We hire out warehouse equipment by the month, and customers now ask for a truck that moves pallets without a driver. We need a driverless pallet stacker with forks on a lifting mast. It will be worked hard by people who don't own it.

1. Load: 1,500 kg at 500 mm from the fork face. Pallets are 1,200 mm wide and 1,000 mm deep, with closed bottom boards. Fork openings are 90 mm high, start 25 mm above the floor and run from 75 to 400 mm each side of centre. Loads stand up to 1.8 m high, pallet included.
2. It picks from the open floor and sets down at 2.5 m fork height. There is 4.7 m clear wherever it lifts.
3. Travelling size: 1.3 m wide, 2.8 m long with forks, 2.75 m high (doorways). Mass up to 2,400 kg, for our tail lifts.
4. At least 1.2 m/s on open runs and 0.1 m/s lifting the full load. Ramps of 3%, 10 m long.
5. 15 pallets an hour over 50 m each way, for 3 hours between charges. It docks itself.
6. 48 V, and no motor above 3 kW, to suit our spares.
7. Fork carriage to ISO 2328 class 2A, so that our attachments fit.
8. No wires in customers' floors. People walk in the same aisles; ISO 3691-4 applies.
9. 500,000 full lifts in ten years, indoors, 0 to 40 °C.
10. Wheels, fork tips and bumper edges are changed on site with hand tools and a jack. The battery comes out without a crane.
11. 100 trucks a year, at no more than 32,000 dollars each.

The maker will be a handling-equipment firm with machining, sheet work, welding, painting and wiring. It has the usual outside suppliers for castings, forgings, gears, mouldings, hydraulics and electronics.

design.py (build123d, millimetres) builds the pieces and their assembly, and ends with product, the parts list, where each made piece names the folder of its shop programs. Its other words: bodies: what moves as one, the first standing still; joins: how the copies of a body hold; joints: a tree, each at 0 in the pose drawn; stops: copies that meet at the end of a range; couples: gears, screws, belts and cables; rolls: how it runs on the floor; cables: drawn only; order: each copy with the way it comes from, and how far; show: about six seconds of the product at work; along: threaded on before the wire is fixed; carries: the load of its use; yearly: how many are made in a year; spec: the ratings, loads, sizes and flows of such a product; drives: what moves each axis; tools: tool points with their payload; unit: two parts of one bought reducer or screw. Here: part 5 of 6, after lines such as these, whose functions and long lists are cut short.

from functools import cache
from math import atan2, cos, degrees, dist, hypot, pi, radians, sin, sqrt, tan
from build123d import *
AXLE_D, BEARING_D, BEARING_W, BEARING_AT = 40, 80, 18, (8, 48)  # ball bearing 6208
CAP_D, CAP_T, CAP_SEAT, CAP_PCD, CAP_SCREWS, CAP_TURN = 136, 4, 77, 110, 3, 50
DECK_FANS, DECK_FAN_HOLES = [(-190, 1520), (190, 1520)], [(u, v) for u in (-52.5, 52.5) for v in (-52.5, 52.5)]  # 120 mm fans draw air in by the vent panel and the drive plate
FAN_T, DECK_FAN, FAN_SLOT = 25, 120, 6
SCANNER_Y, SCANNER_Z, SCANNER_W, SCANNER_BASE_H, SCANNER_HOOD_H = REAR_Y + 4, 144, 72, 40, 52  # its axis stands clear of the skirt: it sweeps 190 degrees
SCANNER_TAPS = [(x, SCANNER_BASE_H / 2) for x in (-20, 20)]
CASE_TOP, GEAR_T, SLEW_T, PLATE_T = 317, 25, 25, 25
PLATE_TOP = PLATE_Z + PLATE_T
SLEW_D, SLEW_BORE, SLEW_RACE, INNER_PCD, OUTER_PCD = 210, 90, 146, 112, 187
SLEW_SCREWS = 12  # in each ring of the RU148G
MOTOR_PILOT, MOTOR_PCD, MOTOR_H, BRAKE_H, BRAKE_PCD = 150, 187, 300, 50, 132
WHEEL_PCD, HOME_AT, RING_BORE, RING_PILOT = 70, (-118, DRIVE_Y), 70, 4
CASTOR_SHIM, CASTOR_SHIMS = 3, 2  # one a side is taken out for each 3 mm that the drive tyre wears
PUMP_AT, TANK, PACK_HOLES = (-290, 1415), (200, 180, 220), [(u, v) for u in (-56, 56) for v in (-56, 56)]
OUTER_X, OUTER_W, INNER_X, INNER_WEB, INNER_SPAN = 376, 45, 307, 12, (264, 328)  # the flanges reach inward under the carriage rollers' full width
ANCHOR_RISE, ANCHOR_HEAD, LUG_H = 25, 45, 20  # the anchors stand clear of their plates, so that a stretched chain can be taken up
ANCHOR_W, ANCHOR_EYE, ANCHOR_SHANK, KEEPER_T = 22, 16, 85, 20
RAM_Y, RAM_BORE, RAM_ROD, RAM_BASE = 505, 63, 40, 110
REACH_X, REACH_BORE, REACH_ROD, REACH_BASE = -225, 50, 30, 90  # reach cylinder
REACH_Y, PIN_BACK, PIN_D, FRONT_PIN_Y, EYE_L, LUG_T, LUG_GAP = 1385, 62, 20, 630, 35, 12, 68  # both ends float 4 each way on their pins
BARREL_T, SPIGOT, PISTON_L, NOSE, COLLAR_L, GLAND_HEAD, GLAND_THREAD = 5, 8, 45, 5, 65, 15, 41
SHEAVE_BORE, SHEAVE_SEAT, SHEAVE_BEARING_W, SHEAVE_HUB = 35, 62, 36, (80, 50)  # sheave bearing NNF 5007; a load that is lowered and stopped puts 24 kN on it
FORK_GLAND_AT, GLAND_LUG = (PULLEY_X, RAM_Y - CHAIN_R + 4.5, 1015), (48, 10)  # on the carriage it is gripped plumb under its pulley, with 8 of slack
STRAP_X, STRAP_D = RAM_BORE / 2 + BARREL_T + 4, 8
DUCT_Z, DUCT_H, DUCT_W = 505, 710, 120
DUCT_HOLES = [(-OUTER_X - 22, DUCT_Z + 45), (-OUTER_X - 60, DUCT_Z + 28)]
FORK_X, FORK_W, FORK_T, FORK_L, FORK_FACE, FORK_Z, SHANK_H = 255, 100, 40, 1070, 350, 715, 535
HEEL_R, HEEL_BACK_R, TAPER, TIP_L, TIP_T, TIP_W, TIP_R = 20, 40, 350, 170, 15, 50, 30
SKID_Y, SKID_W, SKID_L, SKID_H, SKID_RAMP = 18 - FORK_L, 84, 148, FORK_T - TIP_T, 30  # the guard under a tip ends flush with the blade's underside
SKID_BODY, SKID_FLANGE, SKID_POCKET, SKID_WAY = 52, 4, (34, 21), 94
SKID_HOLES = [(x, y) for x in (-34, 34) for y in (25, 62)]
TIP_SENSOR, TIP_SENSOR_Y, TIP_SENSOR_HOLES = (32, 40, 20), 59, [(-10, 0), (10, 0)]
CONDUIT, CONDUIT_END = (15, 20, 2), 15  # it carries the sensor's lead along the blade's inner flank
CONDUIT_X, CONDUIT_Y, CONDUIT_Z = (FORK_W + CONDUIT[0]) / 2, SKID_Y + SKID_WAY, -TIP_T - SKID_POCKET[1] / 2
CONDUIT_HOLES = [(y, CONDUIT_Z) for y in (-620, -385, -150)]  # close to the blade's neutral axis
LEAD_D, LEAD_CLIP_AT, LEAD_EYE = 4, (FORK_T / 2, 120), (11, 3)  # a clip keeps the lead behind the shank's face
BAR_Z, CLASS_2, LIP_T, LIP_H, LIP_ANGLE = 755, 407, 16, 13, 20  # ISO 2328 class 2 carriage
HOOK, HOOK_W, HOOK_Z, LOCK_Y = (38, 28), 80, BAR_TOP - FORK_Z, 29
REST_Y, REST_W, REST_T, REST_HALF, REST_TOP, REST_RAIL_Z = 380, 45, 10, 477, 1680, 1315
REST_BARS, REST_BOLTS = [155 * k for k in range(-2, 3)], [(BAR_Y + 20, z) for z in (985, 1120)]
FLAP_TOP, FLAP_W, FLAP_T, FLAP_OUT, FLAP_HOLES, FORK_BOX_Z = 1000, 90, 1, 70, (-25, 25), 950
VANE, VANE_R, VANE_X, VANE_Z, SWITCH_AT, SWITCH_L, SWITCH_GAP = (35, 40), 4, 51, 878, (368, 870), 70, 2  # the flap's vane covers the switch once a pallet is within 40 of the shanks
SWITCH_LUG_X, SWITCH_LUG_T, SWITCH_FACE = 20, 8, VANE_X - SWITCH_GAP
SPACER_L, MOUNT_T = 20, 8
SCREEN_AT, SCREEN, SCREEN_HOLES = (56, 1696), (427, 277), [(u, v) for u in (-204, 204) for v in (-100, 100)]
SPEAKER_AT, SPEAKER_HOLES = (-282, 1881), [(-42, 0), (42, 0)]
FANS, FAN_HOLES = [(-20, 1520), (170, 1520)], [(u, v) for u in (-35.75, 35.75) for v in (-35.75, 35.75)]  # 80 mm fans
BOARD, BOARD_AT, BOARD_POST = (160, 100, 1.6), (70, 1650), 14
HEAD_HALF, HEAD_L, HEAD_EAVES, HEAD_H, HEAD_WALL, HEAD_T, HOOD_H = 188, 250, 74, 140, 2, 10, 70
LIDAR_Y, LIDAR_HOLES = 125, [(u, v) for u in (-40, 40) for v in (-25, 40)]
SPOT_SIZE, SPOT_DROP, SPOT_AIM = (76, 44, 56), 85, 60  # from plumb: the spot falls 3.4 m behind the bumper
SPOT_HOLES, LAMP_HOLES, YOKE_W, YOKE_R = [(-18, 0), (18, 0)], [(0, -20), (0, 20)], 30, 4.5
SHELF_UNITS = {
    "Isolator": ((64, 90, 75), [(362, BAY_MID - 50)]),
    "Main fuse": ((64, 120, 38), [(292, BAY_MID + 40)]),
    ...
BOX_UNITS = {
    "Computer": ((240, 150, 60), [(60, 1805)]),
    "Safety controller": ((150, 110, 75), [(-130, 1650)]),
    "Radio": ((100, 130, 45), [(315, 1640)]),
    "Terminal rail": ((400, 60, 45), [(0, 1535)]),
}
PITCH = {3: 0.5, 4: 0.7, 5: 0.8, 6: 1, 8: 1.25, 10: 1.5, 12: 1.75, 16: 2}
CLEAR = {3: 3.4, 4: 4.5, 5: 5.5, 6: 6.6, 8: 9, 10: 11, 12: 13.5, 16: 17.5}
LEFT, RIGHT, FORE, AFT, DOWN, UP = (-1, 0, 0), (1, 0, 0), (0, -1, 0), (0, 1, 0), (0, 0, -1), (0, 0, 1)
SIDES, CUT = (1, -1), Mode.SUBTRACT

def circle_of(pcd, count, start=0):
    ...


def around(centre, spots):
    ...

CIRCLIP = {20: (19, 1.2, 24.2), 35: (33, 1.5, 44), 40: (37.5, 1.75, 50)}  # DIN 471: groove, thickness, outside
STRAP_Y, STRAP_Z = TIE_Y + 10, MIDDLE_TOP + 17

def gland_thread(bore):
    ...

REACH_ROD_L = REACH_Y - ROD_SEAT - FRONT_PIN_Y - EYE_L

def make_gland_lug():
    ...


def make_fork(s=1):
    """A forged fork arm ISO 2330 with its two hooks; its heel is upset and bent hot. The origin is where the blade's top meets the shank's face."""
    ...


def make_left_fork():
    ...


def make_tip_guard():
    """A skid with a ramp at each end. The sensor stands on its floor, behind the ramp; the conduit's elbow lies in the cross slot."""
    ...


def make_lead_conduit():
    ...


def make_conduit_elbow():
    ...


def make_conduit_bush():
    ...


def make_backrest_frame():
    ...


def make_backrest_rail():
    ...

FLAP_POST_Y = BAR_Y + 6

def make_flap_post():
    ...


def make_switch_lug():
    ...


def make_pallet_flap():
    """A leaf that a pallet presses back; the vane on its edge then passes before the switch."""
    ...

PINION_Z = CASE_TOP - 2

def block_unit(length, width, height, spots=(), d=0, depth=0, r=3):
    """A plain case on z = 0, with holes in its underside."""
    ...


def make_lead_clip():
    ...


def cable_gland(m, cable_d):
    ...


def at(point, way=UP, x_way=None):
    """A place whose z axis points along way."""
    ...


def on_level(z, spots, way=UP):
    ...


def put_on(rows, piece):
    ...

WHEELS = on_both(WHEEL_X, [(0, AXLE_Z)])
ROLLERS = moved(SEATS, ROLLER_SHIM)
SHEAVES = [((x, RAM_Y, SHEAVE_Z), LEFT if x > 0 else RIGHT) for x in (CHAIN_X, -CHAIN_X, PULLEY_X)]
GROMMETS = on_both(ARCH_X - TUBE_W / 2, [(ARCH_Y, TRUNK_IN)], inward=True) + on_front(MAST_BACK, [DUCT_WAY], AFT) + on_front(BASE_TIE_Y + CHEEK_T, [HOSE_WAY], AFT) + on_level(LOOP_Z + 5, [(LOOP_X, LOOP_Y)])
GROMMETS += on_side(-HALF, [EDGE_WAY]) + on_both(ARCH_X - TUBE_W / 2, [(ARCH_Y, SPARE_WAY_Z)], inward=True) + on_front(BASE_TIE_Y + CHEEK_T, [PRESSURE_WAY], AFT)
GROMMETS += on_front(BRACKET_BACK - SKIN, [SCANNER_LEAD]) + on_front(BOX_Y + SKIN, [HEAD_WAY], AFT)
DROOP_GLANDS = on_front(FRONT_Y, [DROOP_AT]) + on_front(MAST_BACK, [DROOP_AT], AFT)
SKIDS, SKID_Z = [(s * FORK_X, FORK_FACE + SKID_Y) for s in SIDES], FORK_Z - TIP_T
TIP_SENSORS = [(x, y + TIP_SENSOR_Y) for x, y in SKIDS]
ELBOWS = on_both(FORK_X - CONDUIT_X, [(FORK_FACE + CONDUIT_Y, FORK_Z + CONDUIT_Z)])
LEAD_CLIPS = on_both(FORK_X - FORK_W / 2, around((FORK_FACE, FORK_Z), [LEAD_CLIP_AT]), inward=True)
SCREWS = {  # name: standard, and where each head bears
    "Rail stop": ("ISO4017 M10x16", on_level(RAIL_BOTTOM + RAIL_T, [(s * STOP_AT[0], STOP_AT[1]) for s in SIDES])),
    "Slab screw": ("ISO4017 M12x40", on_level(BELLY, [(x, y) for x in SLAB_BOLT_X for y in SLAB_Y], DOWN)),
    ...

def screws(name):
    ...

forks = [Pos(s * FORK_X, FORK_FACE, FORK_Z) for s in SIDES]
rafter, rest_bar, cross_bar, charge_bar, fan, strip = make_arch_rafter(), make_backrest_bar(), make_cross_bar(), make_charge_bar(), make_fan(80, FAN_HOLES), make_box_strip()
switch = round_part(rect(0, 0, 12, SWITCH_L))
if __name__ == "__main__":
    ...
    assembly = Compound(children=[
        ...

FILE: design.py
        Pos(*FORK_GLAND_AT) * make_gland_lug(),  # Gland lug-1
        Pos(*FORK_GLAND_AT) * cable_gland(16, 7),  # Fork gland-1
        forks[0] * make_fork(),  # Fork-1
        forks[1] * make_left_fork(),  # Left fork-1
        *put_on(on_level(SKID_Z, SKIDS), make_tip_guard()),  # Tip guard
        *put_on(on_level(SKID_Z - SKID_POCKET[1], TIP_SENSORS), block_unit(*TIP_SENSOR, TIP_SENSOR_HOLES, 3, 8)),  # Tip sensor
        *put_on([((x, y - TIP_SENSOR[1] / 2, FORK_Z + CONDUIT_Z - 2), FORE) for x, y in TIP_SENSORS], block_unit(24, 11, 2)),  # Tip lens
        *[at(point, AFT, (-way[0], 0, 0)) * make_lead_conduit() for point, way in ELBOWS],  # Lead conduit
        *put_on(ELBOWS, make_conduit_elbow()),  # Conduit elbow
        *put_on([((x, FORK_FACE + CONDUIT_END, z), AFT) for (x, _, z), _ in ELBOWS], make_conduit_bush()),  # Conduit bush
        *[at(point, way, AFT) * make_lead_clip() for point, way in LEAD_CLIPS],  # Lead clip
        Pos() * make_backrest_frame(),  # Backrest frame-1
        Pos(0, REST_Y, REST_RAIL_Z) * make_backrest_rail(),  # Backrest rail-1
        *[Pos(x, REST_Y + REST_W / 2, REST_RAIL_Z + REST_T) * rest_bar for x in REST_BARS],  # Backrest bar
        Pos(Y=FLAP_POST_Y) * make_flap_post(),  # Flap post-1
        Pos(X=SWITCH_LUG_X) * make_switch_lug(),  # Switch lug-1
        Pos() * make_pallet_flap(),  # Pallet flap-1
        at((SWITCH_FACE, *SWITCH_AT), LEFT) * switch,  # Flap switch-1
        at((0, FLAP_POST_Y + 15, FORK_BOX_Z), AFT) * block_unit(70, 50, 18, [(x, 0) for x in FLAP_HOLES], CLEAR[4], 18),  # Fork junction-1
        *screws("Rail stop"),  # Rail stop
        *screws("Slab screw"),  # Slab screw
        *screws("Block screw"),  # Block screw
        *screws("Rear ballast screw"),  # Rear ballast screw
        *screws("Cap screw"),  # Cap screw
        *screws("Castor screw"),  # Castor screw
        *screws("Outer ring screw"),  # Outer ring screw
        *screws("Inner ring screw"),  # Inner ring screw
        *screws("Wheel screw"),  # Wheel screw
        *screws("Motor screw"),  # Motor screw
        *screws("Brake screw"),  # Brake screw
        *screws("Encoder screw"),  # Encoder screw
        *screws("Servo screw"),  # Servo screw
        *screws("Pinion screw"),  # Pinion screw
        *screws("Steering encoder screw"),  # Steering encoder screw
        *screws("Pump screw"),  # Pump screw
        *screws("Pack screw"),  # Pack screw
        *screws("Signal box screw"),  # Signal box screw
        *screws("Slide screw"),  # Slide screw
        *screws("Battery screw"),  # Battery screw
        *screws("Shelf screw"),  # Shelf screw
        *screws("Shelf unit screw"),  # Shelf unit screw
        *screws("Door hinge screw"),  # Door hinge screw
        *screws("Door screw"),  # Door screw
        *screws("Latch screw"),  # Latch screw
        *screws("Wall screw"),  # Wall screw
        *screws("Reach sensor screw"),  # Reach sensor screw
        *screws("Panel screw"),  # Panel screw
        *screws("Lid screw"),  # Lid screw
        *screws("Deck screw"),  # Deck screw
        *screws("Deck fan screw"),  # Deck fan screw
        *screws("Charge plate screw"),  # Charge plate screw
        *screws("Charge stud"),  # Charge stud
        *screws("Scanner screw"),  # Scanner screw
        *screws("Cradle screw"),  # Cradle screw
        *screws("Pitch screw"),  # Pitch screw
        *screws("Scanner bracket screw"),  # Scanner bracket screw
        *screws("Bumper screw"),  # Bumper screw
        *screws("Foot screw"),  # Foot screw
        *screws("Cross bar screw"),  # Cross bar screw
        *screws("Strip screw"),  # Strip screw
        *screws("Mount screw"),  # Mount screw
        *screws("Box unit screw"),  # Box unit screw
        *screws("Board screw"),  # Board screw
        *screws("Screen screw"),  # Screen screw
        *screws("Box latch screw"),  # Box latch screw
        *screws("Speaker screw"),  # Speaker screw
        *screws("Box hinge screw"),  # Box hinge screw
        *screws("Fan screw"),  # Fan screw
        *screws("Socket screw"),  # Socket screw
        *screws("Crown screw"),  # Crown screw
        *screws("Lidar screw"),  # Lidar screw
        *screws("Camera screw"),  # Camera screw
        *screws("Spot screw"),  # Spot screw
        *screws("Yoke screw"),  # Yoke screw
        *screws("Lamp screw"),  # Lamp screw
        *screws("Head cover screw"),  # Head cover screw
        *screws("Post screw"),  # Post screw
        *screws("Hood screw"),  # Hood screw
        *screws("Ram screw"),  # Ram screw
        *screws("Top stub screw"),  # Top stub screw
        *screws("Pad screw"),  # Pad screw
        *screws("Target screw"),  # Target screw
        *screws("Junction screw"),  # Junction screw
        *screws("Gauge screw"),  # Gauge screw
        *screws("Wire encoder screw"),  # Wire encoder screw
        *screws("Wire screw"),  # Wire screw
        *screws("Reach piston screw"),  # Reach piston screw
        *screws("Ram piston screw"),  # Ram piston screw
        *screws("Ram head screw"),  # Ram head screw
        *screws("Rod set screw"),  # Rod set screw
        *screws("Fork lock screw"),  # Fork lock screw
        *screws("Tip screw"),  # Tip screw
        *screws("Tip sensor screw"),  # Tip sensor screw
        *screws("Conduit screw"),  # Conduit screw
        *screws("Lead clip screw"),  # Lead clip screw
        *screws("Backrest screw"),  # Backrest screw
        *screws("Fork junction screw"),  # Fork junction screw
        *screws("Flap screw"),  # Flap screw
    ])


# The product

GREY, DARK, ORANGE, BLACK = "#c3c6ce paint", "#2c2f34 paint", "#f28418 paint", "#17181a paint"
S235, S355, DC01, C45, CRMO = "mild steel S235", "structural steel S355", "steel DC01", "steel C45", "alloy steel 42CrMo4"
PLASTIC, ZINC, STEEL = "black plastic", "zinc steel", "steel"


def made(count, material, finish, **more):
    return count, {"material": material, "finish": finish, **more}


def bought(count, name, finish=None, grams=None, **more):
    return count, {"bought": name, **({"finish": finish} if finish else {}), **({"grams": grams} if grams else {}), **more}


def thread(d, start, end, male=False, pitch=None):
    return {"male": male, "d": d, "pitch": pitch or PITCH[d], "from": list(start), "to": list(end)}


def taps(d, spots, z0, z1):
    return [thread(d, (u, v, z0), (u, v, z1)) for u, v in spots]


def axial(d, z0, z1, male=False, pitch=None):
    return [thread(d, (0, 0, z0), (0, 0, z1), male, pitch)]


def gland_threads(bore, male):
    return axial(gland_thread(bore), GLAND_THREAD + male, COLLAR_L - 5 * male, male, 2)


def seal(name):
    return bought(1, name, "#2a5caa rubber", material="TPU")


def fork_arm(s):
    """The forge taps the holes before it hardens the arm; nothing is drilled or welded on it afterwards."""
    flank = [thread(5, (-s * FORK_W / 2, y, z), (s * (12 - FORK_W / 2), y, z)) for y, z in CONDUIT_HOLES + [LEAD_CLIP_AT]]
    lock = taps(10, [(0, FORK_T + LOCK_Y)], HOOK_Z + HOOK[1], HOOK_Z + 1 - LIP_H)
    return bought(1, FORK_ARM, DARK, 46200, material=CRMO, threads=lock + taps(6, around((0, SKID_Y), SKID_HOLES), -TIP_T, 0) + flank)


def clip(count, d):
    return bought(count, f"circlip DIN 471 {d} x {CIRCLIP[d][1]}", "blackened steel", material="spring steel", flexible=True)


GEARBOX, MOTOR = "helical-bevel drive gearbox 24:1, 16 kN wheel load, input shaft in two bearings, IP54", "induction motor 48 V 2.2 kW 2600 rpm with thermistor"
BRAKE, ENCODER = "spring-applied brake 24 V 40 W 32 Nm", "hollow-shaft safety encoder, sin/cos 1024 lines and a second incremental output, PL d"
SERVO, SLEWING = "servo motor 48 V 750 W with absolute encoder and planetary gearbox 30:1", "crossed-roller slewing ring RU148G, 90 x 210 x 25, sealed"
TYRE, CASTOR = "polyurethane press-on tyre 230 x 85 x 175 on its steel band", "sprung swivel castor 125 x 45 with polyurethane wheel, preload 0.4 kN, 40 N/mm, travel 10 mm, 6 kN on its stop"
SCANNER, LIDAR, RANGER = "safety laser scanner 24 V 6 W, 270 degrees, protective field 3 m, PL d, two outputs", "navigation lidar 360 degrees 24 V 15 W", "laser distance sensor 24 V 2 W"
TOUCH, SPOT, TIP, TOGGLE = "touchscreen 15.6 inch 24 V 20 W", "blue LED spot lamp 24 V 6 W", "photoelectric fork-tip sensor 24 V", "toggle latch with hook"
DOOR_HINGE, BOX_HINGE, BOX_LATCH = "butt hinge 50 x 50", "cabinet hinge 92 x 56", "flush quarter-turn cabinet latch with lock"
MAST_ROLLER = "sealed full-complement cylindrical mast roller bearing 35 x 89.5 x 30, C0 55 kN"
REACH_ROLLER = "sealed full-complement cylindrical mast roller bearing 35 x 89.5 x 36, C0 70 kN"
SHEAVE_BEARING = "sealed full-complement cylindrical roller bearing NNF 5007, 35 x 62 x 36, C0 88 kN"
COUPLING = "jaw coupling size 24 with short keyed hubs, 60 Nm, 0.22 mm offset"
ANGLE_ENCODER = "two-channel absolute slewing-ring encoder 24 V with pinion m3 x 18, PL d"
FORK_ARM = "forged fork arm ISO 2330, 100 x 40 x 1070, 1250 kg at 500, quenched and tempered, with class 2A hooks and tapped holes"
LAMP_UNIT = "LED signal lamp 24 V 2 W on its base"
NECK, SWITCH = axial(22, 0, -16, True, 1), axial(12, 0, SWITCH_L, True, 1)

CHASSIS_FRAME = {
    "Bay floor": made(1, S235, GREY), "Front wall": made(1, S235, GREY), "Bulkhead": made(1, S235, GREY), "Leg rail": made(1, S355, GREY), "Left leg rail": made(1, S355, GREY),
    "Axle block": made(2, S355, GREY), "Stub axle": made(2, S355, GREY), "Wheel guard": made(2, S235, GREY), "Leg cover": made(2, S235, GREY), "Leg floor": made(2, S235, GREY), "Leg end": made(2, S235, GREY),
    "Ledge": made(2, S235, GREY), "Sill": made(2, S235, GREY), "Door header": made(1, S235, GREY), "Side panel": made(1, S235, GREY), "Cylinder lug": made(2, S355, GREY),
    "Side plate": made(1, S235, GREY), "Left side plate": made(1, S235, GREY), "Castor plate": made(2, S235, GREY), "Drive plate": made(1, S355, GREY), "Skirt": made(1, S235, GREY), "Loop bracket": made(1, S235, GREY),
}
OTHER_WELDED = {
    "Rear cover": made(1, DC01, ORANGE), "Cover rim": made(1, S235, ORANGE), "Cover deck": made(1, DC01, ORANGE), "Cover dome": made(1, DC01, ORANGE),
    "Bumper bar": made(1, S355, BLACK), "Bumper arm": made(2, S235, BLACK),
    "Arch post": made(2, S235, ORANGE), "Arch rafter": made(2, S235, ORANGE), "Arch crown": made(1, S235, ORANGE), "Cross bar": made(2, S235, ORANGE), "Arch foot": made(2, S235, ORANGE),
    "Box back": made(1, DC01, ORANGE), "Box shell": made(1, DC01, ORANGE), "Box floor": made(1, DC01, ORANGE), "Box frame": made(1, DC01, ORANGE), "Door rebate": made(1, DC01, ORANGE),
    "Hinge strip": made(1, S235, ORANGE), "Box door": made(1, DC01, ORANGE), "Door stiffener": made(1, S355, ORANGE), "Head cover": made(1, DC01, ORANGE), "Head front": made(1, DC01, ORANGE), "Head roof": made(1, DC01, ORANGE),
    "Reach base": made(1, S355, BLACK), "Reach barrel": made(1, S355, BLACK), "Reach collar": made(1, S355, BLACK, threads=gland_threads(REACH_BORE, False)),
    "Mast base": made(1, S355, DARK), "Base tie": made(1, S355, DARK), "Reach cheek": made(2, S355, DARK), "Rod lug": made(2, S355, DARK), "Outer rail": made(2, S355, DARK),
    "Roller plate": made(2, S355, DARK), "Top tie": made(1, S355, DARK), "Middle tie": made(1, S355, DARK), "Strap plate": made(1, S355, DARK), "Reach stub": made(4, S355, DARK), "Roller stub": made(6, S355, DARK),
    "Cable duct": made(1, S235, DARK), "Gauge bracket": made(1, S235, DARK),
    "Ram base": made(1, S355, DARK), "Ram barrel": made(1, S355, DARK), "Ram collar": made(1, S355, DARK, threads=gland_threads(RAM_BORE, False)),
    "Inner rail": made(2, S355, DARK), "Inner rail flange": made(4, S355, DARK), "Mast header": made(1, S355, DARK), "Chain keeper": made(2, S235, DARK), "Low tie": made(1, S235, DARK),
    "Ram head": made(1, S355, DARK), "Crosshead plate": made(1, S355, DARK),
    "Carriage bar": made(2, S355, DARK), "Carriage end": made(2, S355, DARK), "Carriage cheek": made(2, S355, DARK), "Chain lug": made(2, S355, DARK), "Gland lug": made(1, S235, DARK), "Flap post": made(1, S235, DARK), "Switch lug": made(1, S235, DARK),
    "Lead conduit": made(2, S235, DARK), "Conduit elbow": made(2, S235, DARK), "Backrest frame": made(1, S235, DARK), "Backrest rail": made(1, S235, DARK), "Backrest bar": made(5, S235, DARK),
}
WELDED = {**CHASSIS_FRAME, **OTHER_WELDED}
PIECES = {
    **WELDED,
    "Ballast slab": made(2, S235, GREY), "Ballast block": made(2, S235, GREY), "Rear ballast": made(1, S235, GREY), "Wheel hub": made(2, C45, BLACK), "Hub cap": made(2, S235, BLACK),
    "Ring gear": made(1, CRMO, "blackened steel"), "Steering pinion": made(1, CRMO, "blackened steel"), "Power shelf": made(1, "aluminium 5052-H32", "aluminium"),
    "Battery door": made(1, DC01, GREY), "Vent panel": made(1, DC01, GREY), "Lid": made(1, DC01, ORANGE), "Charge housing": made(1, DC01, BLACK),
    "Charge plate": made(1, "acetal (POM)", "#1f9a5a plastic"), "Charge spacer": made(4, S235, ZINC), "Charge bar": made(3, "copper", "copper"), "Scanner bracket": made(1, DC01, BLACK),
    "Box strip": made(2, S235, BLACK), "Mounting plate": made(1, "aluminium 5052-H32", "aluminium"), "Output board": made(1, "FR4", "green"),
    "Head plate": made(1, "aluminium 5052-H32", BLACK), "Lidar hood": made(1, "aluminium 5052-H32", ORANGE), "Spot yoke": made(1, DC01, BLACK),
    "Clamp washer": made(1, S355, "blackened steel"), "Top stub": made(2, C45, ZINC), "Target plate": made(1, DC01, DARK),
    "Reach gland": made(1, "ductile iron", "blackened steel", threads=gland_threads(REACH_BORE, True)), "Reach piston": made(1, "ductile iron", STEEL), "Reach rod": made(1, "hardened shaft steel", "chrome", threads=axial(16, REACH_ROD_L, REACH_ROD_L - 32)),
    "Ram gland": made(1, "ductile iron", "blackened steel", threads=gland_threads(RAM_BORE, True)), "Ram piston": made(1, "ductile iron", STEEL), "Ram rod": made(1, "hardened shaft steel", "chrome"),
    "Rod eye": made(1, C45, ZINC, threads=axial(16, -EYE_L - 5, -EYE_L - 26, True)), "Cylinder pin": made(2, CRMO, "blackened steel"), "Sheave axle": made(1, CRMO, "blackened steel"),
    "Wheel spacer": made(2, S355, "blackened steel"), "Sheave spacer": made(2, S355, "blackened steel"), "Pulley spacer": made(1, S355, "blackened steel"), "Sheave": made(3, C45, "blackened steel"),
    "Pallet flap": made(1, "spring steel", DARK, flexible=True), "Thrust pad": made(len(ROLLERS), "phosphor bronze", "phosphor bronze"), "Castor shim": made(2 * CASTOR_SHIMS, S235, ZINC),
    "Slide strip": made(2, "acetal (POM)", "white plastic"), "Battery cleat": made(4, S355, ZINC), "Charge sleeve": made(6, "brass C360", "brass"),
    "Scanner cradle": made(1, S235, ZINC), "Tip guard": made(2, C45, "blackened steel"),
    "Fork": fork_arm(1), "Left fork": fork_arm(-1), "Conduit bush": bought(2, "push-in grommet for a 20 x 15 x 2 tube", "black rubber", material="rubber EPDM"),
    "Wheel bearing inner": bought(4, "ball bearing 6208-2RS", STEEL, 140), "Wheel bearing outer": bought(4, "ball bearing 6208-2RS", STEEL, 230),
    "Sheave bearing inner": bought(3, SHEAVE_BEARING, STEEL, 190), "Sheave bearing outer": bought(3, SHEAVE_BEARING, STEEL, 270),
    "Reach roller": bought(4, REACH_ROLLER, "blackened steel", 1050), "Reach roller inner": bought(4, REACH_ROLLER, STEEL, 360),
    "Roller": bought(8, MAST_ROLLER, "blackened steel", 880), "Roller inner": bought(8, MAST_ROLLER, STEEL, 280), "Roller shim": bought(len(ROLLERS), "shim rings DIN 988 35 x 45, pack of 4 x 0.5", STEEL),
    "Wheel circlip": clip(2, AXLE_D), "Sheave circlip": clip(2, SHEAVE_BORE), "Pin circlip": clip(2, PIN_D),
    "Bearing circlip": bought(3, "circlip DIN 472 62 x 2", "blackened steel", material="spring steel", flexible=True),
    "Tyre": bought(2, TYRE, "#d9a441 rubber", 1600, material="TPU"), "Tyre band": bought(2, TYRE, BLACK, 1100, material=S235),
    "Castor top": bought(2, CASTOR, BLACK, 1100), "Castor fork": bought(2, CASTOR, BLACK, 1200), "Castor wheel": bought(2, CASTOR, "#2b2722 rubber", 1700),

    "Gear case": bought(1, GEARBOX, BLACK, 19000, threads=taps(8, circle_of(INNER_PCD, SLEW_SCREWS), CASE_TOP, CASE_TOP - 16)), "Input pinion": bought(1, GEARBOX, STEEL, 290), "Lay gear": bought(1, GEARBOX, STEEL, 3000),
    "Crown shaft": bought(1, GEARBOX, STEEL, 4400, threads=[thread(10, (15, y, z), (32, y, z)) for y, z in circle_of(WHEEL_PCD, 5)]),
    "Foot bearing inner": bought(1, GEARBOX, STEEL, 12), "Foot bearing outer": bought(1, GEARBOX, STEEL, 18), "Neck bearing inner": bought(1, GEARBOX, STEEL, 32), "Neck bearing outer": bought(1, GEARBOX, STEEL, 48),
    "Input seal": bought(1, GEARBOX, "black rubber", 10, material="rubber NBR"), "Coupling hub": bought(2, COUPLING, STEEL, 360), "Coupling spider": bought(1, COUPLING, "#b3261e rubber", 20, material="TPU"),
    "Steering encoder": bought(1, ANGLE_ENCODER, "aluminium", 520), "Encoder pinion": bought(1, ANGLE_ENCODER, PLASTIC, 130),
    "Drive wheel": bought(1, "drive wheel 250 x 80, polyurethane on iron", "#2b2722 rubber", 9500),
    "Slewing inner": bought(1, SLEWING, STEEL, 2100), "Slewing outer": bought(1, SLEWING, STEEL, 3200),
    "Motor stator": bought(1, MOTOR, "aluminium", 21000, threads=taps(6, circle_of(BRAKE_PCD, 3), MOTOR_H, MOTOR_H - 14)), "Motor rotor": bought(1, MOTOR, STEEL, 9500),
    "Brake body": bought(1, BRAKE, ZINC, 3600, threads=taps(4, circle_of(76, 2), BRAKE_H, BRAKE_H - 10)), "Brake disc": bought(1, BRAKE, STEEL, 400),
    "Encoder body": bought(1, ENCODER, PLASTIC, 180), "Encoder hub": bought(1, ENCODER, STEEL, 70),
    "Servo case": bought(1, SERVO, BLACK, 5600), "Servo output": bought(1, SERVO, STEEL, 750, threads=axial(6, PINION_Z + 1 - PLATE_TOP, PINION_Z + 17 - PLATE_TOP)),
    "Pinion washer": bought(1, "shaft end washer 6.6 x 28 x 2", ZINC),
    "Home switch": bought(1, "inductive switch M12 24 V, range 4 mm", "nickel", 40, threads=SWITCH), "Flap switch": bought(1, "inductive switch M12 24 V, range 4 mm", "nickel", 40, threads=SWITCH),
    "Oil tank": bought(1, "steel tank 7 L for a hydraulic power pack, with filler breather", BLACK, 5000, threads=taps(6, PACK_HOLES, TANK[2], TANK[2] - 12)),
    "Valve block": bought(1, "power pack manifold with gear pump 11.5 L/min, relief 135 bar (reach 100 bar), check, lift, lowering and reach valves 24 V", "aluminium", 8400),
    "Pressure sensor": bought(1, "two-channel pressure sensor 250 bar 24 V, M14 x 1.5 with seal", STEEL, 110, threads=axial(14, 0, -11, True, 1.5)),
    "Pump motor": bought(1, "power pack induction motor 48 V 3 kW with thermistor", BLACK, 17000),
    "Battery": bought(1, "LiFePO4 battery 48 V 100 Ah in steel case, with socket, handle, lifting eyes, protection board and thermistor", "#3a4658 paint", 120000),
    "Battery plug": bought(1, "keyed battery plug 48 V 250 A with cord grip and CAN contacts", "grey plastic", 350), "Steering fuse": bought(1, "fuse holder 48 V with 50 A fuse", PLASTIC, 70),
    "Charge lug": bought(3, "crimped cable lug M6", "copper", 8), "Cone washer": bought(6, "conical spring washer DIN 6796 M6", ZINC),
    "Isolator": bought(1, "battery isolator 48 V 250 A", "#b3261e plastic", 450), "Main fuse": bought(1, "fuse block 48 V with four ways: 200 A, 80 A, 15 A and 5 A", PLASTIC, 260),
    "Precharge resistor": bought(1, "aluminium-clad precharge resistor 10 ohm 50 W with thermal fuse", "aluminium", 120),
    "Contactor": bought(3, "contactor 48 V 200 A with mirror contact, coil 24 V 10 W", PLASTIC, 600), "Traction controller": bought(1, "AC traction controller 48 V 200 A with key input and safe torque off, CAN", PLASTIC, 2200),
    "Pump controller": bought(1, "AC pump controller 48 V 200 A with key input, safe torque off and four coil drivers, CAN", PLASTIC, 2200), "Steering driver": bought(1, "servo driver 48 V 50 A with input fuse, key input and safe torque off, CAN", "aluminium", 650),
    "Converter": bought(1, "isolated converter 48 V to 24 V 15 A with fuses", "aluminium", 800), "Computer": bought(1, "fanless vehicle computer 24 V 40 W", "aluminium", 2100),
    "Safety controller": bought(1, "two-channel safety controller 24 V 6 W", "#e3c214 plastic", 600), "Radio": bought(1, "WLAN client with network switch 24 V 8 W", "#39506b paint", 500),
    "Terminal rail": bought(1, "fused terminal blocks on 35 mm rail, 24 V 20 A", "grey plastic", 350),
    "Door hinge": bought(3, DOOR_HINGE, ZINC, 40), "Door leaf": bought(3, DOOR_HINGE, ZINC, 40), "Toggle latch": bought(1, TOGGLE, ZINC, 210), "Latch hook": bought(1, TOGGLE, ZINC, 30), "Latch grip": bought(1, TOGGLE, "#b3202a plastic", 20),
    "Reach sensor": bought(1, RANGER, PLASTIC, 180), "Reach sensor window": bought(2, RANGER, "#a01818 plastic", 2),
    "Charge nut": bought(6, "ISO4032 M6"), "Strap nut": bought(2, "ISO4032 M8"), "Anchor nut": bought(4, "ISO4032 M16"), "Anchor lock nut": bought(4, "ISO4035 M16"), "Aerial nut": bought(2, "ISO4035 M10"),
    "Switch nut": bought(2, "ISO4035 M12x1"), "Scanner nut": bought(2, "ISO4032 M5"), "Scanner washer": bought(2, "ISO7089 M5"), "Pitch lock nut": bought(1, "ISO4032 M5"), "Door nut": bought(6, "ISO4032 M5"),
    "Scanner base": bought(1, SCANNER, "#3f86c6 paint", 380, threads=[thread(4, (x, -SCANNER_W / 2, z), (x, 10 - SCANNER_W / 2, z)) for x, z in SCANNER_TAPS]), "Scanner hood": bought(1, SCANNER, PLASTIC, 120),
    "Rear edge": bought(1, "safety edge 35 x 38, two-wire, self-adhesive", "black rubber", 1500, material="rubber EPDM"),
    "Leg edge": bought(2, "safety edge 20 x 30, two-wire, self-adhesive", "black rubber", 300, material="rubber EPDM"),
    "Hood post": bought(3, "hexagon spacer M4 x 70", "blackened steel", threads=axial(4, 0, HOOD_H)), "Clinch nut": bought(2, "CLINCH M4"), "Charge washer": bought(4, "ISO7089 M6"),
    "Grommet": bought(len(GROMMETS), "push-in grommet for a 25 mm hole", "black rubber", material="rubber EPDM"), "Large grommet": bought(2, "push-in grommet for a 50 mm hole", "black rubber", material="rubber EPDM"),
    "Small grommet": bought(2, "push-in grommet for a 12 mm hole", "black rubber", material="rubber EPDM"), "Loop gland": bought(2, "cable gland M16", PLASTIC, 10, threads=axial(16, 0, -10, True, 1.5)),
    "Deck fan": bought(2, "fan 120 mm 24 V 6 W", PLASTIC, 170, threads=taps(4, DECK_FAN_HOLES, 0, FAN_T)),
    "Hex spacer": bought(8, "hexagon spacer M6 x 20", ZINC, threads=axial(6, 0, SPACER_L)), "Board post": bought(4, f"STANDOFF M3x{BOARD_POST}"),
    "Screen": bought(1, TOUCH, PLASTIC, 3600, threads=taps(4, SCREEN_HOLES, 0, 6)), "Screen glass": bought(1, TOUCH, "#a9bdf0 plastic", 190),
    "Button collar": bought(4, "legend disc 60 mm", "#f2c81e plastic", 5), "Stop button": bought(3, "emergency stop button 22 mm, latching", "#c0201c plastic", 40, threads=NECK),
    "Start button": bought(1, "push button 22 mm", "#1d8a3a plastic", 20, threads=NECK), "Selector": bought(2, "selector switch 22 mm", PLASTIC, 30, threads=NECK),
    "Contact block": bought(6, "terminal block with ring nut for 22 mm devices, 24 V 3 A", PLASTIC, 35, threads=axial(22, 0, 20, pitch=1)),
    "Aerial": bought(2, "WLAN rod aerial with bulkhead socket", PLASTIC, 45, threads=axial(10, 0, -12, True)),
    "Cable gland": bought(2, "cable gland M25", PLASTIC, 20, threads=axial(25, 0, -10, True, 1.5)), "Mast gland": bought(1, "cable gland M16", PLASTIC, 10, threads=axial(16, 0, -10, True, 1.5)),
    "Gland nut": bought(2, "gland nut M25", PLASTIC, 4, threads=axial(25, 0, 5, pitch=1.5)), "Fork gland": bought(1, "cable gland M16", PLASTIC, 10, threads=axial(16, 0, -10, True, 1.5)),
    "Box hinge": bought(2, BOX_HINGE, BLACK, 70), "Box leaf": bought(2, BOX_HINGE, BLACK, 60), "Latch spindle": bought(1, BOX_LATCH, "chrome", 25), "Box latch": bought(1, BOX_LATCH, "chrome", 240, threads=taps(4, [(0, -68), (0, 68)], 0, 5.5)),
    "Latch cam": bought(1, "cranked cam for a cabinet latch, 8 mm square", ZINC, 35), "Speaker": bought(1, "loudspeaker 8 ohm 5 W", PLASTIC, 160, threads=taps(4, SPEAKER_HOLES, 0, 4)),
    "Fan": bought(2, "fan 80 mm 24 V 2 W", PLASTIC, 90, threads=taps(4, FAN_HOLES, 0, FAN_T)), "Socket plate": bought(1, "service socket panel, USB and Ethernet", PLASTIC, 90),
    "Lidar base": bought(1, LIDAR, PLASTIC, 1700, threads=taps(6, LIDAR_HOLES, 0, 12)), "Lidar window": bought(1, LIDAR, "#3d0f10 plastic", 250),
    "Camera": bought(1, "depth camera 24 V 4 W", PLASTIC, 170, threads=taps(4, [(-10, 0), (10, 0)], 0, 10)),
    "Signal lamp": bought(1, LAMP_UNIT, "#38e07a plastic", 50), "Lamp base": bought(1, LAMP_UNIT, "grey plastic", 70, threads=taps(4, LAMP_HOLES, 0, 12)),
    "Spot lamp": bought(1, SPOT, BLACK, 320, threads=[thread(6, (s * SPOT_SIZE[0] / 2, 0, 0), (s * (SPOT_SIZE[0] / 2 - 12), 0, 0)) for s in SIDES]), "Spot lens": bought(1, SPOT, "#6a4dff plastic", 15),
    "Reach gland ring": bought(1, f"ORING {REACH_BORE - 5}x3", material="rubber NBR"), "Reach rod seal": seal("polyurethane rod seal 30 x 36 x 6.8"), "Reach wiper": seal("snap-in wiper 30 x 38 x 5"), "Reach piston seal": seal("polyurethane piston seal 50 x 42 x 6.8"),
    "Ram gland ring": bought(1, f"ORING {RAM_BORE - 5}x3", material="rubber NBR"), "Ram rod seal": seal("polyurethane rod seal 40 x 48 x 6.8"), "Ram wiper": seal("snap-in wiper 40 x 48 x 5"), "Ram piston seal": seal("polyurethane piston seal 63 x 55 x 6.8"),
    "Reach piston ring": bought(1, f"ORING {REACH_ROD}x2.5", material="rubber NBR"), "Ram piston ring": bought(1, f"ORING {RAM_ROD}x2.5", material="rubber NBR"),
    **{f"{name} guide tape": bought(1, "PTFE-bronze guide tape 9.8 x 1.5", "#6b5636 plastic", material="PTFE", flexible=True) for name in ("Reach", "Ram")},
    "Hose adaptor": bought(2, "hose adaptor M16 x 1.5 with seal and burst valve", ZINC, threads=axial(16, -3, -14, True, 1.5)),
    "Small adaptor": bought(1, "hose adaptor M10 x 1 with seal", ZINC, threads=axial(10, -1, -9, True, 1)), "Breather": bought(1, "breather M10 x 1", "blackened steel", threads=axial(10, -1, -9, True, 1)),
    "Ram strap": bought(1, "U-bolt M8 for 73 mm tube", ZINC, threads=[thread(8, (s * STRAP_X, STRAP_Y + 26 - RAM_Y, 0), (s * STRAP_X, STRAP_Y - RAM_Y, 0), True) for s in SIDES]),
    "Junction box": bought(1, "sensor junction box 24 V with two-channel inputs, CANopen Safety", "grey plastic", 400, threads=taps(6, [(-OUTER_X - DUCT_W / 2 - x, z - DUCT_Z - 80) for x, z in DUCT_HOLES], 0, 10)),
    "Signal box": bought(1, "two-channel safety input and output module 24 V 4 W, CANopen Safety, with speed monitor and twelve safe outputs of 2 A", "grey plastic", 700), "Fork junction": bought(1, "sensor distributor with cord grip and four M8 sockets, 24 V", PLASTIC, 90),
    "Pallet gauge": bought(1, "laser pallet sensor 24 V 2 W", "#3f86d6 paint", 130, threads=taps(4, [(-25, 0), (25, 0)], 0, 10)),
    "Wire encoder": bought(1, "two-channel absolute draw-wire encoder 1.5 m, 24 V, CANopen Safety", "aluminium", 700),
    "Chain anchor": bought(4, "chain anchor bolt M16 for leaf chain LH1044", "blackened steel", threads=axial(16, ANCHOR_RISE - 3, ANCHOR_RISE - ANCHOR_SHANK, True)),
    "Chain end": bought(4, "leaf chain LH1044, one end of each of two lengths of 133 links", "blackened steel", 340),
    "Anchor pin": bought(4, "anchor pin 6 mm for leaf chain LH1044", STEEL), "Anchor clip": bought(4, "DIN6799 5"),
    "Tip sensor": bought(2, TIP, PLASTIC, 40, threads=taps(3, TIP_SENSOR_HOLES, 0, 8)), "Tip lens": bought(2, TIP, "#d0183a plastic", 1), "Lead clip": bought(2, "steel P-clip for a 4 mm lead", ZINC, 3),
    **{name: bought(len(rows), standard) for name, (standard, rows) in SCREWS.items()},
}


def each(*names):
    """All copies of these pieces; a name that ends in a number is one copy."""
    return [copy for name in names for copy in ([f"{name}-{k + 1}" for k in range(PIECES[name][0])] if name in PIECES else [name])]


def some(name, *numbers):
    return [f"{name}-{k}" for k in numbers]


def folder(name):
    return name.lower().replace(" ", "_")


def join(how, first, *others):
    return [[a, b, how] for a in each(first) for b in each(*others)]


def paired(how, first, second):
    return [[a, b, how] for a, b in zip(each(*first) if isinstance(first, list) else each(first), each(*second) if isinstance(second, list) else each(second))]


def put(names, way=UP, travel=150, **more):
    return [{"put": each(*names) if isinstance(names, list) else each(names), "from": list(way), "travel": travel, **more}]


def thread_in(names, *path):
    return [{"put": each(*names) if isinstance(names, list) else each(names), "path": [list(move) for move in path]}]


def first(*names):
    return [{"put": each(*names)}]


def sided(names, travel=150, inward=False):
    """The first half of the copies comes from the right, the other half from the left."""
    copies = each(*names) if isinstance(names, list) else each(names)
    half, s = len(copies) // 2, -1 if inward else 1
    return put(copies[:half], (s, 0, 0), travel) + put(copies[half:], (-s, 0, 0), travel)


def along(names, rows, travel=60):
    """Each copy comes along its own axis."""
    copies = each(*names) if isinstance(names, list) else each(names)
    ways = dict.fromkeys(way for _, way in rows)
    return [step for way in ways for step in put([c for c, row in zip(copies, rows) if row[1] == way], way, travel)]


def drive_in(*names, deep=2):
    return [step for name in names for step in along(name, SCREWS[name][1], float(SCREWS[name][0].split("x")[-1]) + deep)]


def group(name, *steps):
    return [{"group": name, "steps": [step for part in steps for step in part]}]


def roller(k, ring=""):
    """The copy at place k of the twelve; the first four are the reach's."""
    return f"Reach roller{ring}-{k}" if k <= 4 else f"Roller{ring}-{k - 4}"


def rollers(*numbers):
    """Shims, the roller's two rings, and the pad that its screw draws against the inner ring."""
    steps = []
    for k in numbers:
        out = ROLLERS[k - 1][1]
        steps += put(f"Roller shim-{k}", out, 30) + put([roller(k, " inner"), roller(k)], out, 40) + put(f"Thrust pad-{k}", out, 20) + put(f"Pad screw-{k}", out, 30)
    return steps


def wheel_steps(k):
    out, a, b = WHEELS[k - 1][1], 2 * k - 1, 2 * k
    rings = lambda n: [f"Wheel bearing inner-{n}", f"Wheel bearing outer-{n}"]
    return (group(f"wheel {k}", first(f"Wheel hub-{k}"), put([f"Tyre-{k}", f"Tyre band-{k}"], out), put(rings(a), tuple(-v for v in out)), put(f"Wheel spacer-{k}", out), put(rings(b), out))
            + put(f"@wheel {k}", out) + put(f"Wheel circlip-{k}", out, 30) + put(f"Hub cap-{k}", out, 30))


def sheave_steps(k):
    inward = SHEAVES[k - 1][1]
    out = tuple(-v for v in inward)
    return group(f"sheave {k}", first(f"Sheave-{k}"), put([f"Sheave bearing inner-{k}", f"Sheave bearing outer-{k}"], out, 50), put(f"Bearing circlip-{k}", out, 20)) + put(f"@sheave {k}", out, 120 if k == 2 else 55)


def fork_steps(k):
    inward = LEAD_CLIPS[k - 1][1]
    own = lambda name: each(name)[(k - 1) * PIECES[name][0] // 2:k * PIECES[name][0] // 2]
    return (group(f"conduit {k}", first(f"Lead conduit-{k}"), put(own("Conduit elbow"), FORE, 30), put(own("Conduit bush"), AFT, 15))
            + group(f"tip guard {k}", first(f"Tip guard-{k}"), put(own("Tip sensor") + own("Tip lens"), UP, 30), put(own("Tip sensor screw"), DOWN, 12))
            + group(f"fork {k}", first(FORKS[k - 1]), put(f"@conduit {k}", inward, 50), put(own("Conduit screw"), inward, 25),
                    put(f"@tip guard {k}", DOWN, 30), put(own("Tip screw"), DOWN, 20), put(own("Lead clip"), inward, 20), put(own("Lead clip screw"), inward, 12)))


def cylinder_steps(name, out, length):
    back = tuple(-v for v in out)
    return (group(f"{name} rod", first(f"{name} piston"), put(f"{name} piston seal", out, 40), put(f"{name} guide tape", back, 25), put(f"{name} piston ring", out, 20), put(f"{name} rod", out, 30), drive_in(f"{name} piston screw"))
            + group(f"{name} gland", first(f"{name} gland"), put(f"{name} gland ring", back, 40), put(f"{name} rod seal", out, 40), put(f"{name} wiper", out, 20))
            + group(f"{name} cylinder", first(f"{name} barrel"), put(f"{name} base", back, 30), put(f"{name} collar", out, 30), put(f"@{name} rod", out, length), put(f"@{name} gland", out, 600)))


def into_box(copy, row):
    """A nut comes through the door opening to the inner side of a wall."""
    (x, y, z), way = row
    return thread_in(copy, [-20 * w for w in way], (0, 1560 - y, 0) if y < 1510 else (0, 1, 0), (-x / 4, 0, (1720 - z) / 2), (0, 200, 0))


def anchor_steps(*numbers):
    return (put(some("Anchor lock nut", *numbers), UP, 60) + put(some("Chain anchor", *numbers), UP, 70) + put(some("Anchor nut", *numbers), DOWN, 40)
            + put(some("Chain end", *numbers), UP, 20) + put(some("Anchor pin", *numbers), LEFT, 28) + put(some("Anchor clip", *numbers), AFT, 15))


def hinge_joint(name, on, moves, point, axis, **more):
    return {"name": name, "type": "hinge", "on": on, "moves": moves, "at": list(point), "axis": list(axis), **more}


def slide_joint(name, on, moves, point, axis, ends):
    return {"name": name, "type": "slide", "on": on, "moves": moves, "at": list(point), "axis": list(axis), "range": list(ends)}


def on_stubs(*numbers):
    return [copy for name in ("Roller shim", "Thrust pad", "Pad screw") for copy in some(name, *numbers)] + [roller(k, " inner") for k in numbers]


def anchored(*numbers):
    return [copy for name in ("Chain anchor", "Anchor nut", "Anchor lock nut", "Chain end", "Anchor pin", "Anchor clip") for copy in some(name, *numbers)]


FORKS = ["Fork", "Left fork"]
BODIES = {
    "chassis": each("Bay floor"),
    "steering head": each("Gear case", "Foot bearing outer", "Neck bearing outer", "Input seal", "Ring gear", "Slewing inner", "Inner ring screw"),
    "drive wheel": each("Drive wheel", "Crown shaft", "Wheel screw"),
    "lay shaft": each("Lay gear"),
    "rotor": each("Motor rotor", "Coupling hub", "Coupling spider", "Input pinion", "Foot bearing inner", "Neck bearing inner", "Brake disc", "Encoder hub"),
    "steering pinion": each("Servo output", "Steering pinion", "Pinion washer", "Pinion screw"),
    "encoder pinion": each("Encoder pinion"),
    **{f"load wheel {k}": each(f"Wheel hub-{k}", f"Tyre-{k}", f"Tyre band-{k}", f"Hub cap-{k}") + some("Wheel bearing outer", 2 * k - 1, 2 * k) + each("Cap screw")[CAP_SCREWS * (k - 1):CAP_SCREWS * k] for k in (1, 2)},
    **{f"castor {part} {k}": [f"Castor {part}-{k}"] for part in ("fork", "wheel") for k in (1, 2)},
    "outer mast": each("Mast base", "Base tie", "Reach cheek", "Rod lug", "Outer rail", "Roller plate", "Top tie", "Middle tie", "Mast gland", "Strap plate", "Ram strap", "Strap nut", "Top stub", "Top stub screw", "Clamp washer",
                       "Cable duct", "Grommet-3", "Grommet-4", "Grommet-9", "Loop gland-2", "Junction box", "Junction screw", "Target plate", "Target screw", "Gauge bracket", "Pallet gauge", "Gauge screw", "Wire encoder", "Wire encoder screw",
                       "Ram base", "Ram barrel", "Ram collar", "Ram gland", "Ram wiper", "Ram rod seal", "Ram gland ring", "Ram screw", "Breather", "Hose adaptor-2", "Pressure sensor",
                       "Reach piston", "Reach piston ring", "Reach piston seal", "Reach guide tape", "Reach piston screw", "Reach rod", "Rod eye", "Cylinder pin-2", "Pin circlip-2", "Reach stub") + on_stubs(1, 2, 3, 4, 5, 6) + anchored(1, 2),
    "inner mast": each("Inner rail", "Inner rail flange", "Mast header", "Chain keeper", "Low tie", "Wire screw", "Ram head", "Crosshead plate", "Ram head screw", "Rod set screw", "Ram rod", "Ram piston", "Ram piston ring", "Ram piston seal", "Ram guide tape", "Ram piston screw",
                       "Sheave axle", "Sheave spacer", "Pulley spacer", "Sheave bearing inner", "Sheave circlip") + some("Roller stub", 1, 2) + on_stubs(7, 8),
    **{f"sheave {k}": [f"Sheave-{k}", f"Sheave bearing outer-{k}", f"Bearing circlip-{k}"] for k in (1, 2, 3)},
    "fork carriage": each("Carriage bar", "Carriage end", "Carriage cheek", "Chain lug", "Gland lug", "Fork gland", *FORKS, "Fork lock screw", "Backrest frame", "Backrest rail", "Backrest bar",
                          "Tip guard", "Tip sensor", "Tip lens", "Tip screw", "Tip sensor screw", "Lead conduit", "Conduit elbow", "Conduit bush", "Conduit screw", "Lead clip", "Lead clip screw",
                          "Backrest screw", "Flap post", "Switch lug", "Pallet flap", "Flap screw", "Flap switch", "Switch nut-2", "Fork junction", "Fork junction screw") + some("Roller stub", 3, 4, 5, 6) + on_stubs(9, 10, 11, 12) + anchored(3, 4),
    **{f"roller {k}": [copy] for k, copy in enumerate(each("Reach roller", "Roller"), 1)},
    "battery door": each("Battery door", "Door leaf", "Door screw", "Door nut"),
    "latch hook": each("Latch hook"),
    "box door": each("Box door", "Door stiffener", "Box leaf", "Screen", "Screen glass", "Screen screw", "Box latch", "Box latch screw", "Speaker", "Speaker screw", "Stop button-1", "Start button", "Selector")
    + some("Box hinge screw", 1, 2, 3, 4) + some("Button collar", 1, 4) + some("Contact block", 1, 4, 5, 6),
    "latch cam": each("Latch spindle", "Latch cam"),
}

RAILS, WALLS, SIDE_PLATES = ["Leg rail", "Left leg rail"], ["Front wall", "Bulkhead"], ["Side plate", "Left side plate"]
JOINS = [  # all welds are MAG fillet or bevelled butt welds
    *join("weld", "Bay floor", *WALLS), *join("weld", "Front wall", "Loop bracket"), *[j for wall in WALLS for j in join("weld", wall, *RAILS, "Sill", "Door header", "Side panel")],
    *[j for name in ("Axle block", "Stub axle", "Wheel guard", "Leg cover", "Leg floor", "Leg end") for j in paired("weld", name, RAILS)],
    *paired("weld", "Stub axle", "Axle block"), *paired("weld", "Leg cover", "Wheel guard"), *paired("weld", "Leg cover", "Leg floor"), *paired("weld", "Leg cover", "Leg end"), *paired("weld", "Ledge", WALLS),
    *join("weld", "Bulkhead", *SIDE_PLATES, "Cylinder lug", "Castor plate", "Drive plate"), *paired("weld", "Castor plate", SIDE_PLATES), *join("weld", "Drive plate", *SIDE_PLATES), *join("weld", "Skirt", *SIDE_PLATES),
    *join("weld", "Cover rim", "Rear cover", "Cover deck"), *join("weld", "Cover dome", "Cover deck"), *join("weld", "Bumper bar", "Bumper arm"),
    *paired("weld", "Arch post", "Arch rafter"), *join("weld", "Arch crown", "Arch rafter"), *join("weld", "Cross bar", "Arch post"), *paired("weld", "Arch post", "Arch foot"),
    *join("weld", "Box shell", "Box back", "Box floor", "Box frame"), *join("weld", "Box floor", "Box back", "Box frame"), *join("weld", "Box frame", "Door rebate"),
    *join("weld", "Hinge strip", "Box frame", "Box shell", "Box floor"), *join("weld", "Door stiffener", "Box door"), *join("weld", "Head cover", "Head front", "Head roof"), *join("weld", "Head front", "Head roof"),
    *join("weld", "Reach barrel", "Reach base", "Reach collar"), *join("weld", "Ram barrel", "Ram base", "Ram collar"),
    *join("weld", "Mast base", "Base tie", "Reach cheek", "Rod lug", "Outer rail"), *join("weld", "Base tie", "Reach cheek", "Rod lug"), *paired("weld", "Outer rail", "Reach cheek"),
    *paired("weld", "Outer rail", "Roller plate"), *join("weld", "Top tie", "Roller plate"), *join("weld", "Middle tie", "Outer rail", "Strap plate"), *join("weld", "Outer rail-2", "Cable duct", "Gauge bracket"),
    *paired("weld", "Reach stub", some("Reach cheek", 1, 1, 2, 2)), *paired("weld", "Roller stub", some("Inner rail", 1, 2) + some("Carriage cheek", 1, 1, 2, 2)),
    *paired("weld", "Inner rail flange", some("Inner rail", 1, 1, 2, 2)), *join("weld", "Low tie", *some("Inner rail flange", 1, 3)),
    *join("weld", "Mast header", "Inner rail flange", "Chain keeper"), *join("weld", "Ram head", "Crosshead plate"), *paired("weld", "Lead conduit", "Conduit elbow"), *join("weld", "Flap post", "Switch lug"),
    *join("weld", "Carriage bar", "Carriage end", "Carriage cheek"), *join("weld", "Carriage bar-2", "Chain lug", "Flap post"), *join("weld", "Carriage cheek-2", "Gland lug"), *paired("press", "Conduit bush", "Lead conduit"),
    *join("weld", "Backrest frame", "Backrest rail", "Backrest bar"), *join("weld", "Backrest rail", "Backrest bar"),
    *paired("press", "Tyre band", "Wheel hub"), *paired("press", "Wheel bearing outer", some("Wheel hub", 1, 1, 2, 2)),
    *paired("press", "Sheave bearing outer", "Sheave"),
    *join("press", "Motor rotor", "Coupling hub-2", "Brake disc", "Encoder hub"),  # the first two are keyed; the encoder has its own clamping ring
    *join("press", "Input pinion", "Coupling hub-1", "Foot bearing inner", "Neck bearing inner"),
    *join("press", "Board post", "Mounting plate"), *join("press", "Latch cam", "Latch spindle"),
    *join("press", "Battery plug", "Battery"), *paired("press", "Small grommet", ["Front wall", "Spot yoke"]),
    *paired("press", "Grommet", ["Arch post", "Cable duct", "Base tie", "Loop bracket", "Left side plate", "Arch post", "Base tie", "Scanner bracket", "Box back"]), *join("press", "Clinch nut", "Box floor"),
    *paired("press", "Large grommet", ["Drive plate", "Charge housing"]), *paired("glue", "Tyre", "Tyre band"), *join("glue", "Rear edge", "Bumper bar"), *paired("glue", "Leg edge", "Leg cover"),
]

ORDER = [
    *first("Bay floor"), *put("Front wall", FORE), *put("Bulkhead", AFT), *sided(RAILS), *put("Axle block", DOWN), *sided("Stub axle"), *sided("Wheel guard"), *sided("Leg floor"), *sided("Leg cover"), *sided("Leg end"),
    *put("Ledge", UP, 300), *sided("Sill"), *sided(["Door header", "Side panel"]), *put("Cylinder lug", AFT), *sided(SIDE_PLATES), *put("Castor plate", AFT, 250), *put("Drive plate", AFT, 250), *put("Skirt", AFT), *put("Loop bracket", FORE),
    *thread_in("Ballast slab", (0, 0, 190), (900, 0, 0)), *drive_in("Slab screw"), *put("Slide strip", RIGHT, 900), *drive_in("Slide screw"),
    *wheel_steps(1), *wheel_steps(2), *drive_in("Cap screw"),
    *put(some("Castor shim", 3, 4), DOWN), *put(some("Castor shim", 1, 2), DOWN), *put(["Castor top-1", "Castor fork-1", "Castor wheel-1"], DOWN), *put(["Castor top-2", "Castor fork-2", "Castor wheel-2"], DOWN), *drive_in("Castor screw"),
    *cylinder_steps("Reach", FORE, 700), *put("@Reach cylinder", FORE, 520), *put("Rod eye", FORE, 40), *put("Cylinder pin-1", RIGHT, 110), *thread_in("Pin circlip-1", (-15, 0, 0), (0, 0, -250)), *thread_in("Hose adaptor-1", (0, 0, 30), (120, 0, 0), (0, 0, -300)), *put("Small adaptor", UP, 900),
    *put("Ballast block", DOWN, 300), *drive_in("Block screw"), *put("Rear ballast", UP, 600), *drive_in("Rear ballast screw"),
    *put(["Slewing inner", "Slewing outer"], DOWN, 300), *drive_in("Outer ring screw"), *put("Ring gear", DOWN, 300),
    *group("drive gear", first("Gear case", "Input pinion", "Foot bearing inner", "Foot bearing outer", "Neck bearing inner", "Neck bearing outer", "Input seal", "Lay gear", "Crown shaft"),
           put("Coupling hub-1", UP, 30), put("Coupling spider", UP, 20), put("Drive wheel", LEFT), drive_in("Wheel screw")), *put("@drive gear", DOWN, 330), *drive_in("Inner ring screw"),
    *group("motor", first("Motor stator", "Motor rotor"), put("Coupling hub-2", DOWN, 30)), *put("@motor", UP, 700), *drive_in("Motor screw"), *put(["Brake body", "Brake disc"], UP, 260), *drive_in("Brake screw"), *put(["Encoder body", "Encoder hub"], UP, 220), *drive_in("Encoder screw"),
    *group("servo", first("Servo case", "Servo output"), put("Steering pinion", DOWN, 40), put("Pinion washer", DOWN, 20), drive_in("Pinion screw")), *put("@servo", UP, 660), *drive_in("Servo screw"), *put("Home switch", UP, 70), *put("Switch nut-1", UP, 30),
    *put(["Steering encoder", "Encoder pinion"], UP, 660), *drive_in("Steering encoder screw"),
    *group("power pack", first("Oil tank"), put("Valve block", UP, 220), put("Pump motor"), drive_in("Pack screw")), *put("@power pack", UP, 600), *drive_in("Pump screw"), *thread_in("Large grommet-1", (0, 0, -60), (-100, 0, 0), (0, 0, -320)), *put("Signal box", UP, 600), *drive_in("Signal box screw"),
    *group("scanner", first("Scanner cradle"), put(["Scanner base", "Scanner hood"], AFT), drive_in("Scanner screw"), put("Scanner bracket", FORE), put(f"Grommet-{len(GROMMETS) - 1}", FORE, 20), drive_in("Cradle screw"), put("Pitch lock nut", FORE, 10), drive_in("Pitch screw")),
    *thread_in("@scanner", (0, -53, 0), (0, 0, -250)), *drive_in("Scanner bracket screw"), *[step for name in ("Scanner washer", "Scanner nut") for step in thread_in(name, (0, -10, 0), (0, 0, -220))],
    *put(some("Battery cleat", 3, 4), LEFT), *put(some("Battery screw", 3, 4), UP, 42), *put("Battery", RIGHT, 900), *thread_in(some("Battery cleat", 1, 2), (0, 0, 30), (100, 0, 0)), *put(some("Battery screw", 1, 2), UP, 42), *put("Battery plug", RIGHT, 100),
    *group("power panel", first("Power shelf"), put(list(SHELF_UNITS)), drive_in("Shelf unit screw")), *put("@power panel", UP, 300), *drive_in("Shelf screw"),
    *group("fork carriage", first("Carriage cheek-1"), put("Carriage bar", FORE), put("Carriage cheek-2", AFT), sided("Carriage end"), put(["Chain lug", "Gland lug"], AFT), put("Flap post", FORE), put("Switch lug", FORE), sided(some("Roller stub", 3, 4, 5, 6)),
           rollers(9, 10, 11, 12), put("Flap switch", LEFT, 70), put("Switch nut-2", LEFT, 70), anchor_steps(3, 4), put("Pallet flap", FORE), drive_in("Flap screw"), put("Fork junction", AFT), drive_in("Fork junction screw"), put("Fork gland", UP, 30)),
    *group("inner mast", first("Mast header"), put("Chain keeper", DOWN),
           *[group(f"inner rail {k}", first(f"Inner rail-{k}"), put(f"Inner rail flange-{2 * k - 1}", AFT), put(f"Inner rail flange-{2 * k}", FORE)) for k in (1, 2)],
           sided(["@inner rail 1", "@inner rail 2"]), put("Low tie", DOWN, 260), sided(some("Roller stub", 1, 2)), rollers(7, 8), drive_in("Wire screw"),
           group("crosshead", first("Ram head"), put("Crosshead plate"), put("Sheave axle", LEFT, 170), sided("Sheave spacer", 160), sheave_steps(1), sheave_steps(2), put("Pulley spacer", LEFT, 80), sheave_steps(3), put("Sheave circlip-1", LEFT, 20), put("Sheave circlip-2", RIGHT, 20)),
           put("@crosshead", FORE), drive_in("Ram head screw"), put("@fork carriage", DOWN, 800)),
    *cylinder_steps("Ram", UP, 1100),
    *group("mast", first("Mast base"), put("Outer rail"), put("Base tie"), sided("Reach cheek"), put("Rod lug"), put("Middle tie", AFT), put("Strap plate"), put("Roller plate"), put("Top tie", AFT),
           put(["Cable duct", "Gauge bracket"], LEFT), sided("Reach stub"), rollers(1, 2, 3, 4),
           thread_in("@Ram cylinder", (0, 0, 20), (0, -200, 0)), put("Clamp washer", DOWN, 20), drive_in("Ram screw"), put("Ram strap", FORE), put("Strap nut", AFT, 30), put(["Hose adaptor-2", "Breather"], LEFT, 20), put("Pressure sensor", RIGHT, 20),
           anchor_steps(1, 2), put("Mast gland", UP, 60), put("@inner mast", UP, 1750), drive_in("Rod set screw"),
           *[group(f"top roller {k}", first(f"Top stub-{k}"), rollers(4 + k)) + put(f"@top roller {k}", UP, 450) for k in (1, 2)], drive_in("Top stub screw"),
           put("Junction box", UP, 720), drive_in("Junction screw"), put("Pallet gauge", FORE), drive_in("Gauge screw"), put("Target plate", RIGHT), drive_in("Target screw"), put("Wire encoder", AFT), drive_in("Wire encoder screw")),
    *put("@mast", FORE, 1100), *drive_in("Rail stop"), *thread_in("Cylinder pin-2", (110, 0, 0), (0, 180, 0), (0, 0, 2000)), *thread_in("Pin circlip-2", (-15, 0, 0), (0, 180, 0), (0, 0, 2000)),
    *fork_steps(1), *fork_steps(2), *sided(["@fork 1", "@fork 2"], 300), *drive_in("Fork lock screw"),
    *group("backrest", first("Backrest frame"), put("Backrest rail", FORE), put("Backrest bar", FORE)), *put("@backrest", FORE), *drive_in("Backrest screw"),
    *group("battery door", first("Battery door"), put(["Door hinge", "Door leaf"], RIGHT), drive_in("Door screw"), put("Door nut", LEFT, 20)), *put("@battery door", RIGHT), *drive_in("Door hinge screw"),
    *put(["Toggle latch", "Latch grip", "Latch hook"], FORE, 60), *drive_in("Latch screw", "Wall screw"), *along("Loop gland", DROOP_GLANDS, 20), *put("Small grommet-1", FORE, 20),
    *put(["Reach sensor", "Reach sensor window"], FORE, 60), *drive_in("Reach sensor screw"), *put("Vent panel", LEFT), *drive_in("Panel screw"),
    *group("charge contact", first("Charge plate"), put("Charge sleeve", RIGHT, 20), put("Charge bar", LEFT), drive_in("Charge stud"), put("Charge lug", RIGHT, 20), put("Cone washer", RIGHT, 20), put("Charge nut", RIGHT, 20)),
    *put("Charge housing", LEFT), *put("Large grommet-2", LEFT), *put("Charge spacer", LEFT), *put("@charge contact", LEFT), *put("Charge washer", LEFT, 10), *drive_in("Charge plate screw"),
    *group("bumper", first("Bumper bar"), put("Bumper arm"), put("Rear edge", DOWN)), *put("@bumper", AFT, 600), *drive_in("Bumper screw"), *sided("Leg edge"),
    *put("Lid"), *drive_in("Lid screw"),
    *group("rear cover", first("Rear cover"), put("Cover rim"), put("Cover deck"), put("Cover dome"), put("Deck fan", DOWN), drive_in("Deck fan screw")), *put("@rear cover", AFT, 450), *drive_in("Deck screw"),
    *group("box door", first("Box door"), put("Door stiffener", FORE), put(["Screen", "Screen glass"], AFT), drive_in("Screen screw"), put(["Box latch", "Latch spindle"], AFT), drive_in("Box latch screw"), put("Speaker", FORE), drive_in("Speaker screw"),
           put(some("Button collar", 1, 4), AFT), put(["Stop button-1", "Start button", "Selector"], AFT), put(some("Contact block", 1, 4, 5, 6), FORE)),
    *group("electronics", first("Mounting plate"), put("Board post", FORE), put("Output board", AFT), drive_in("Board screw"), put(list(BOX_UNITS), AFT), drive_in("Box unit screw")),
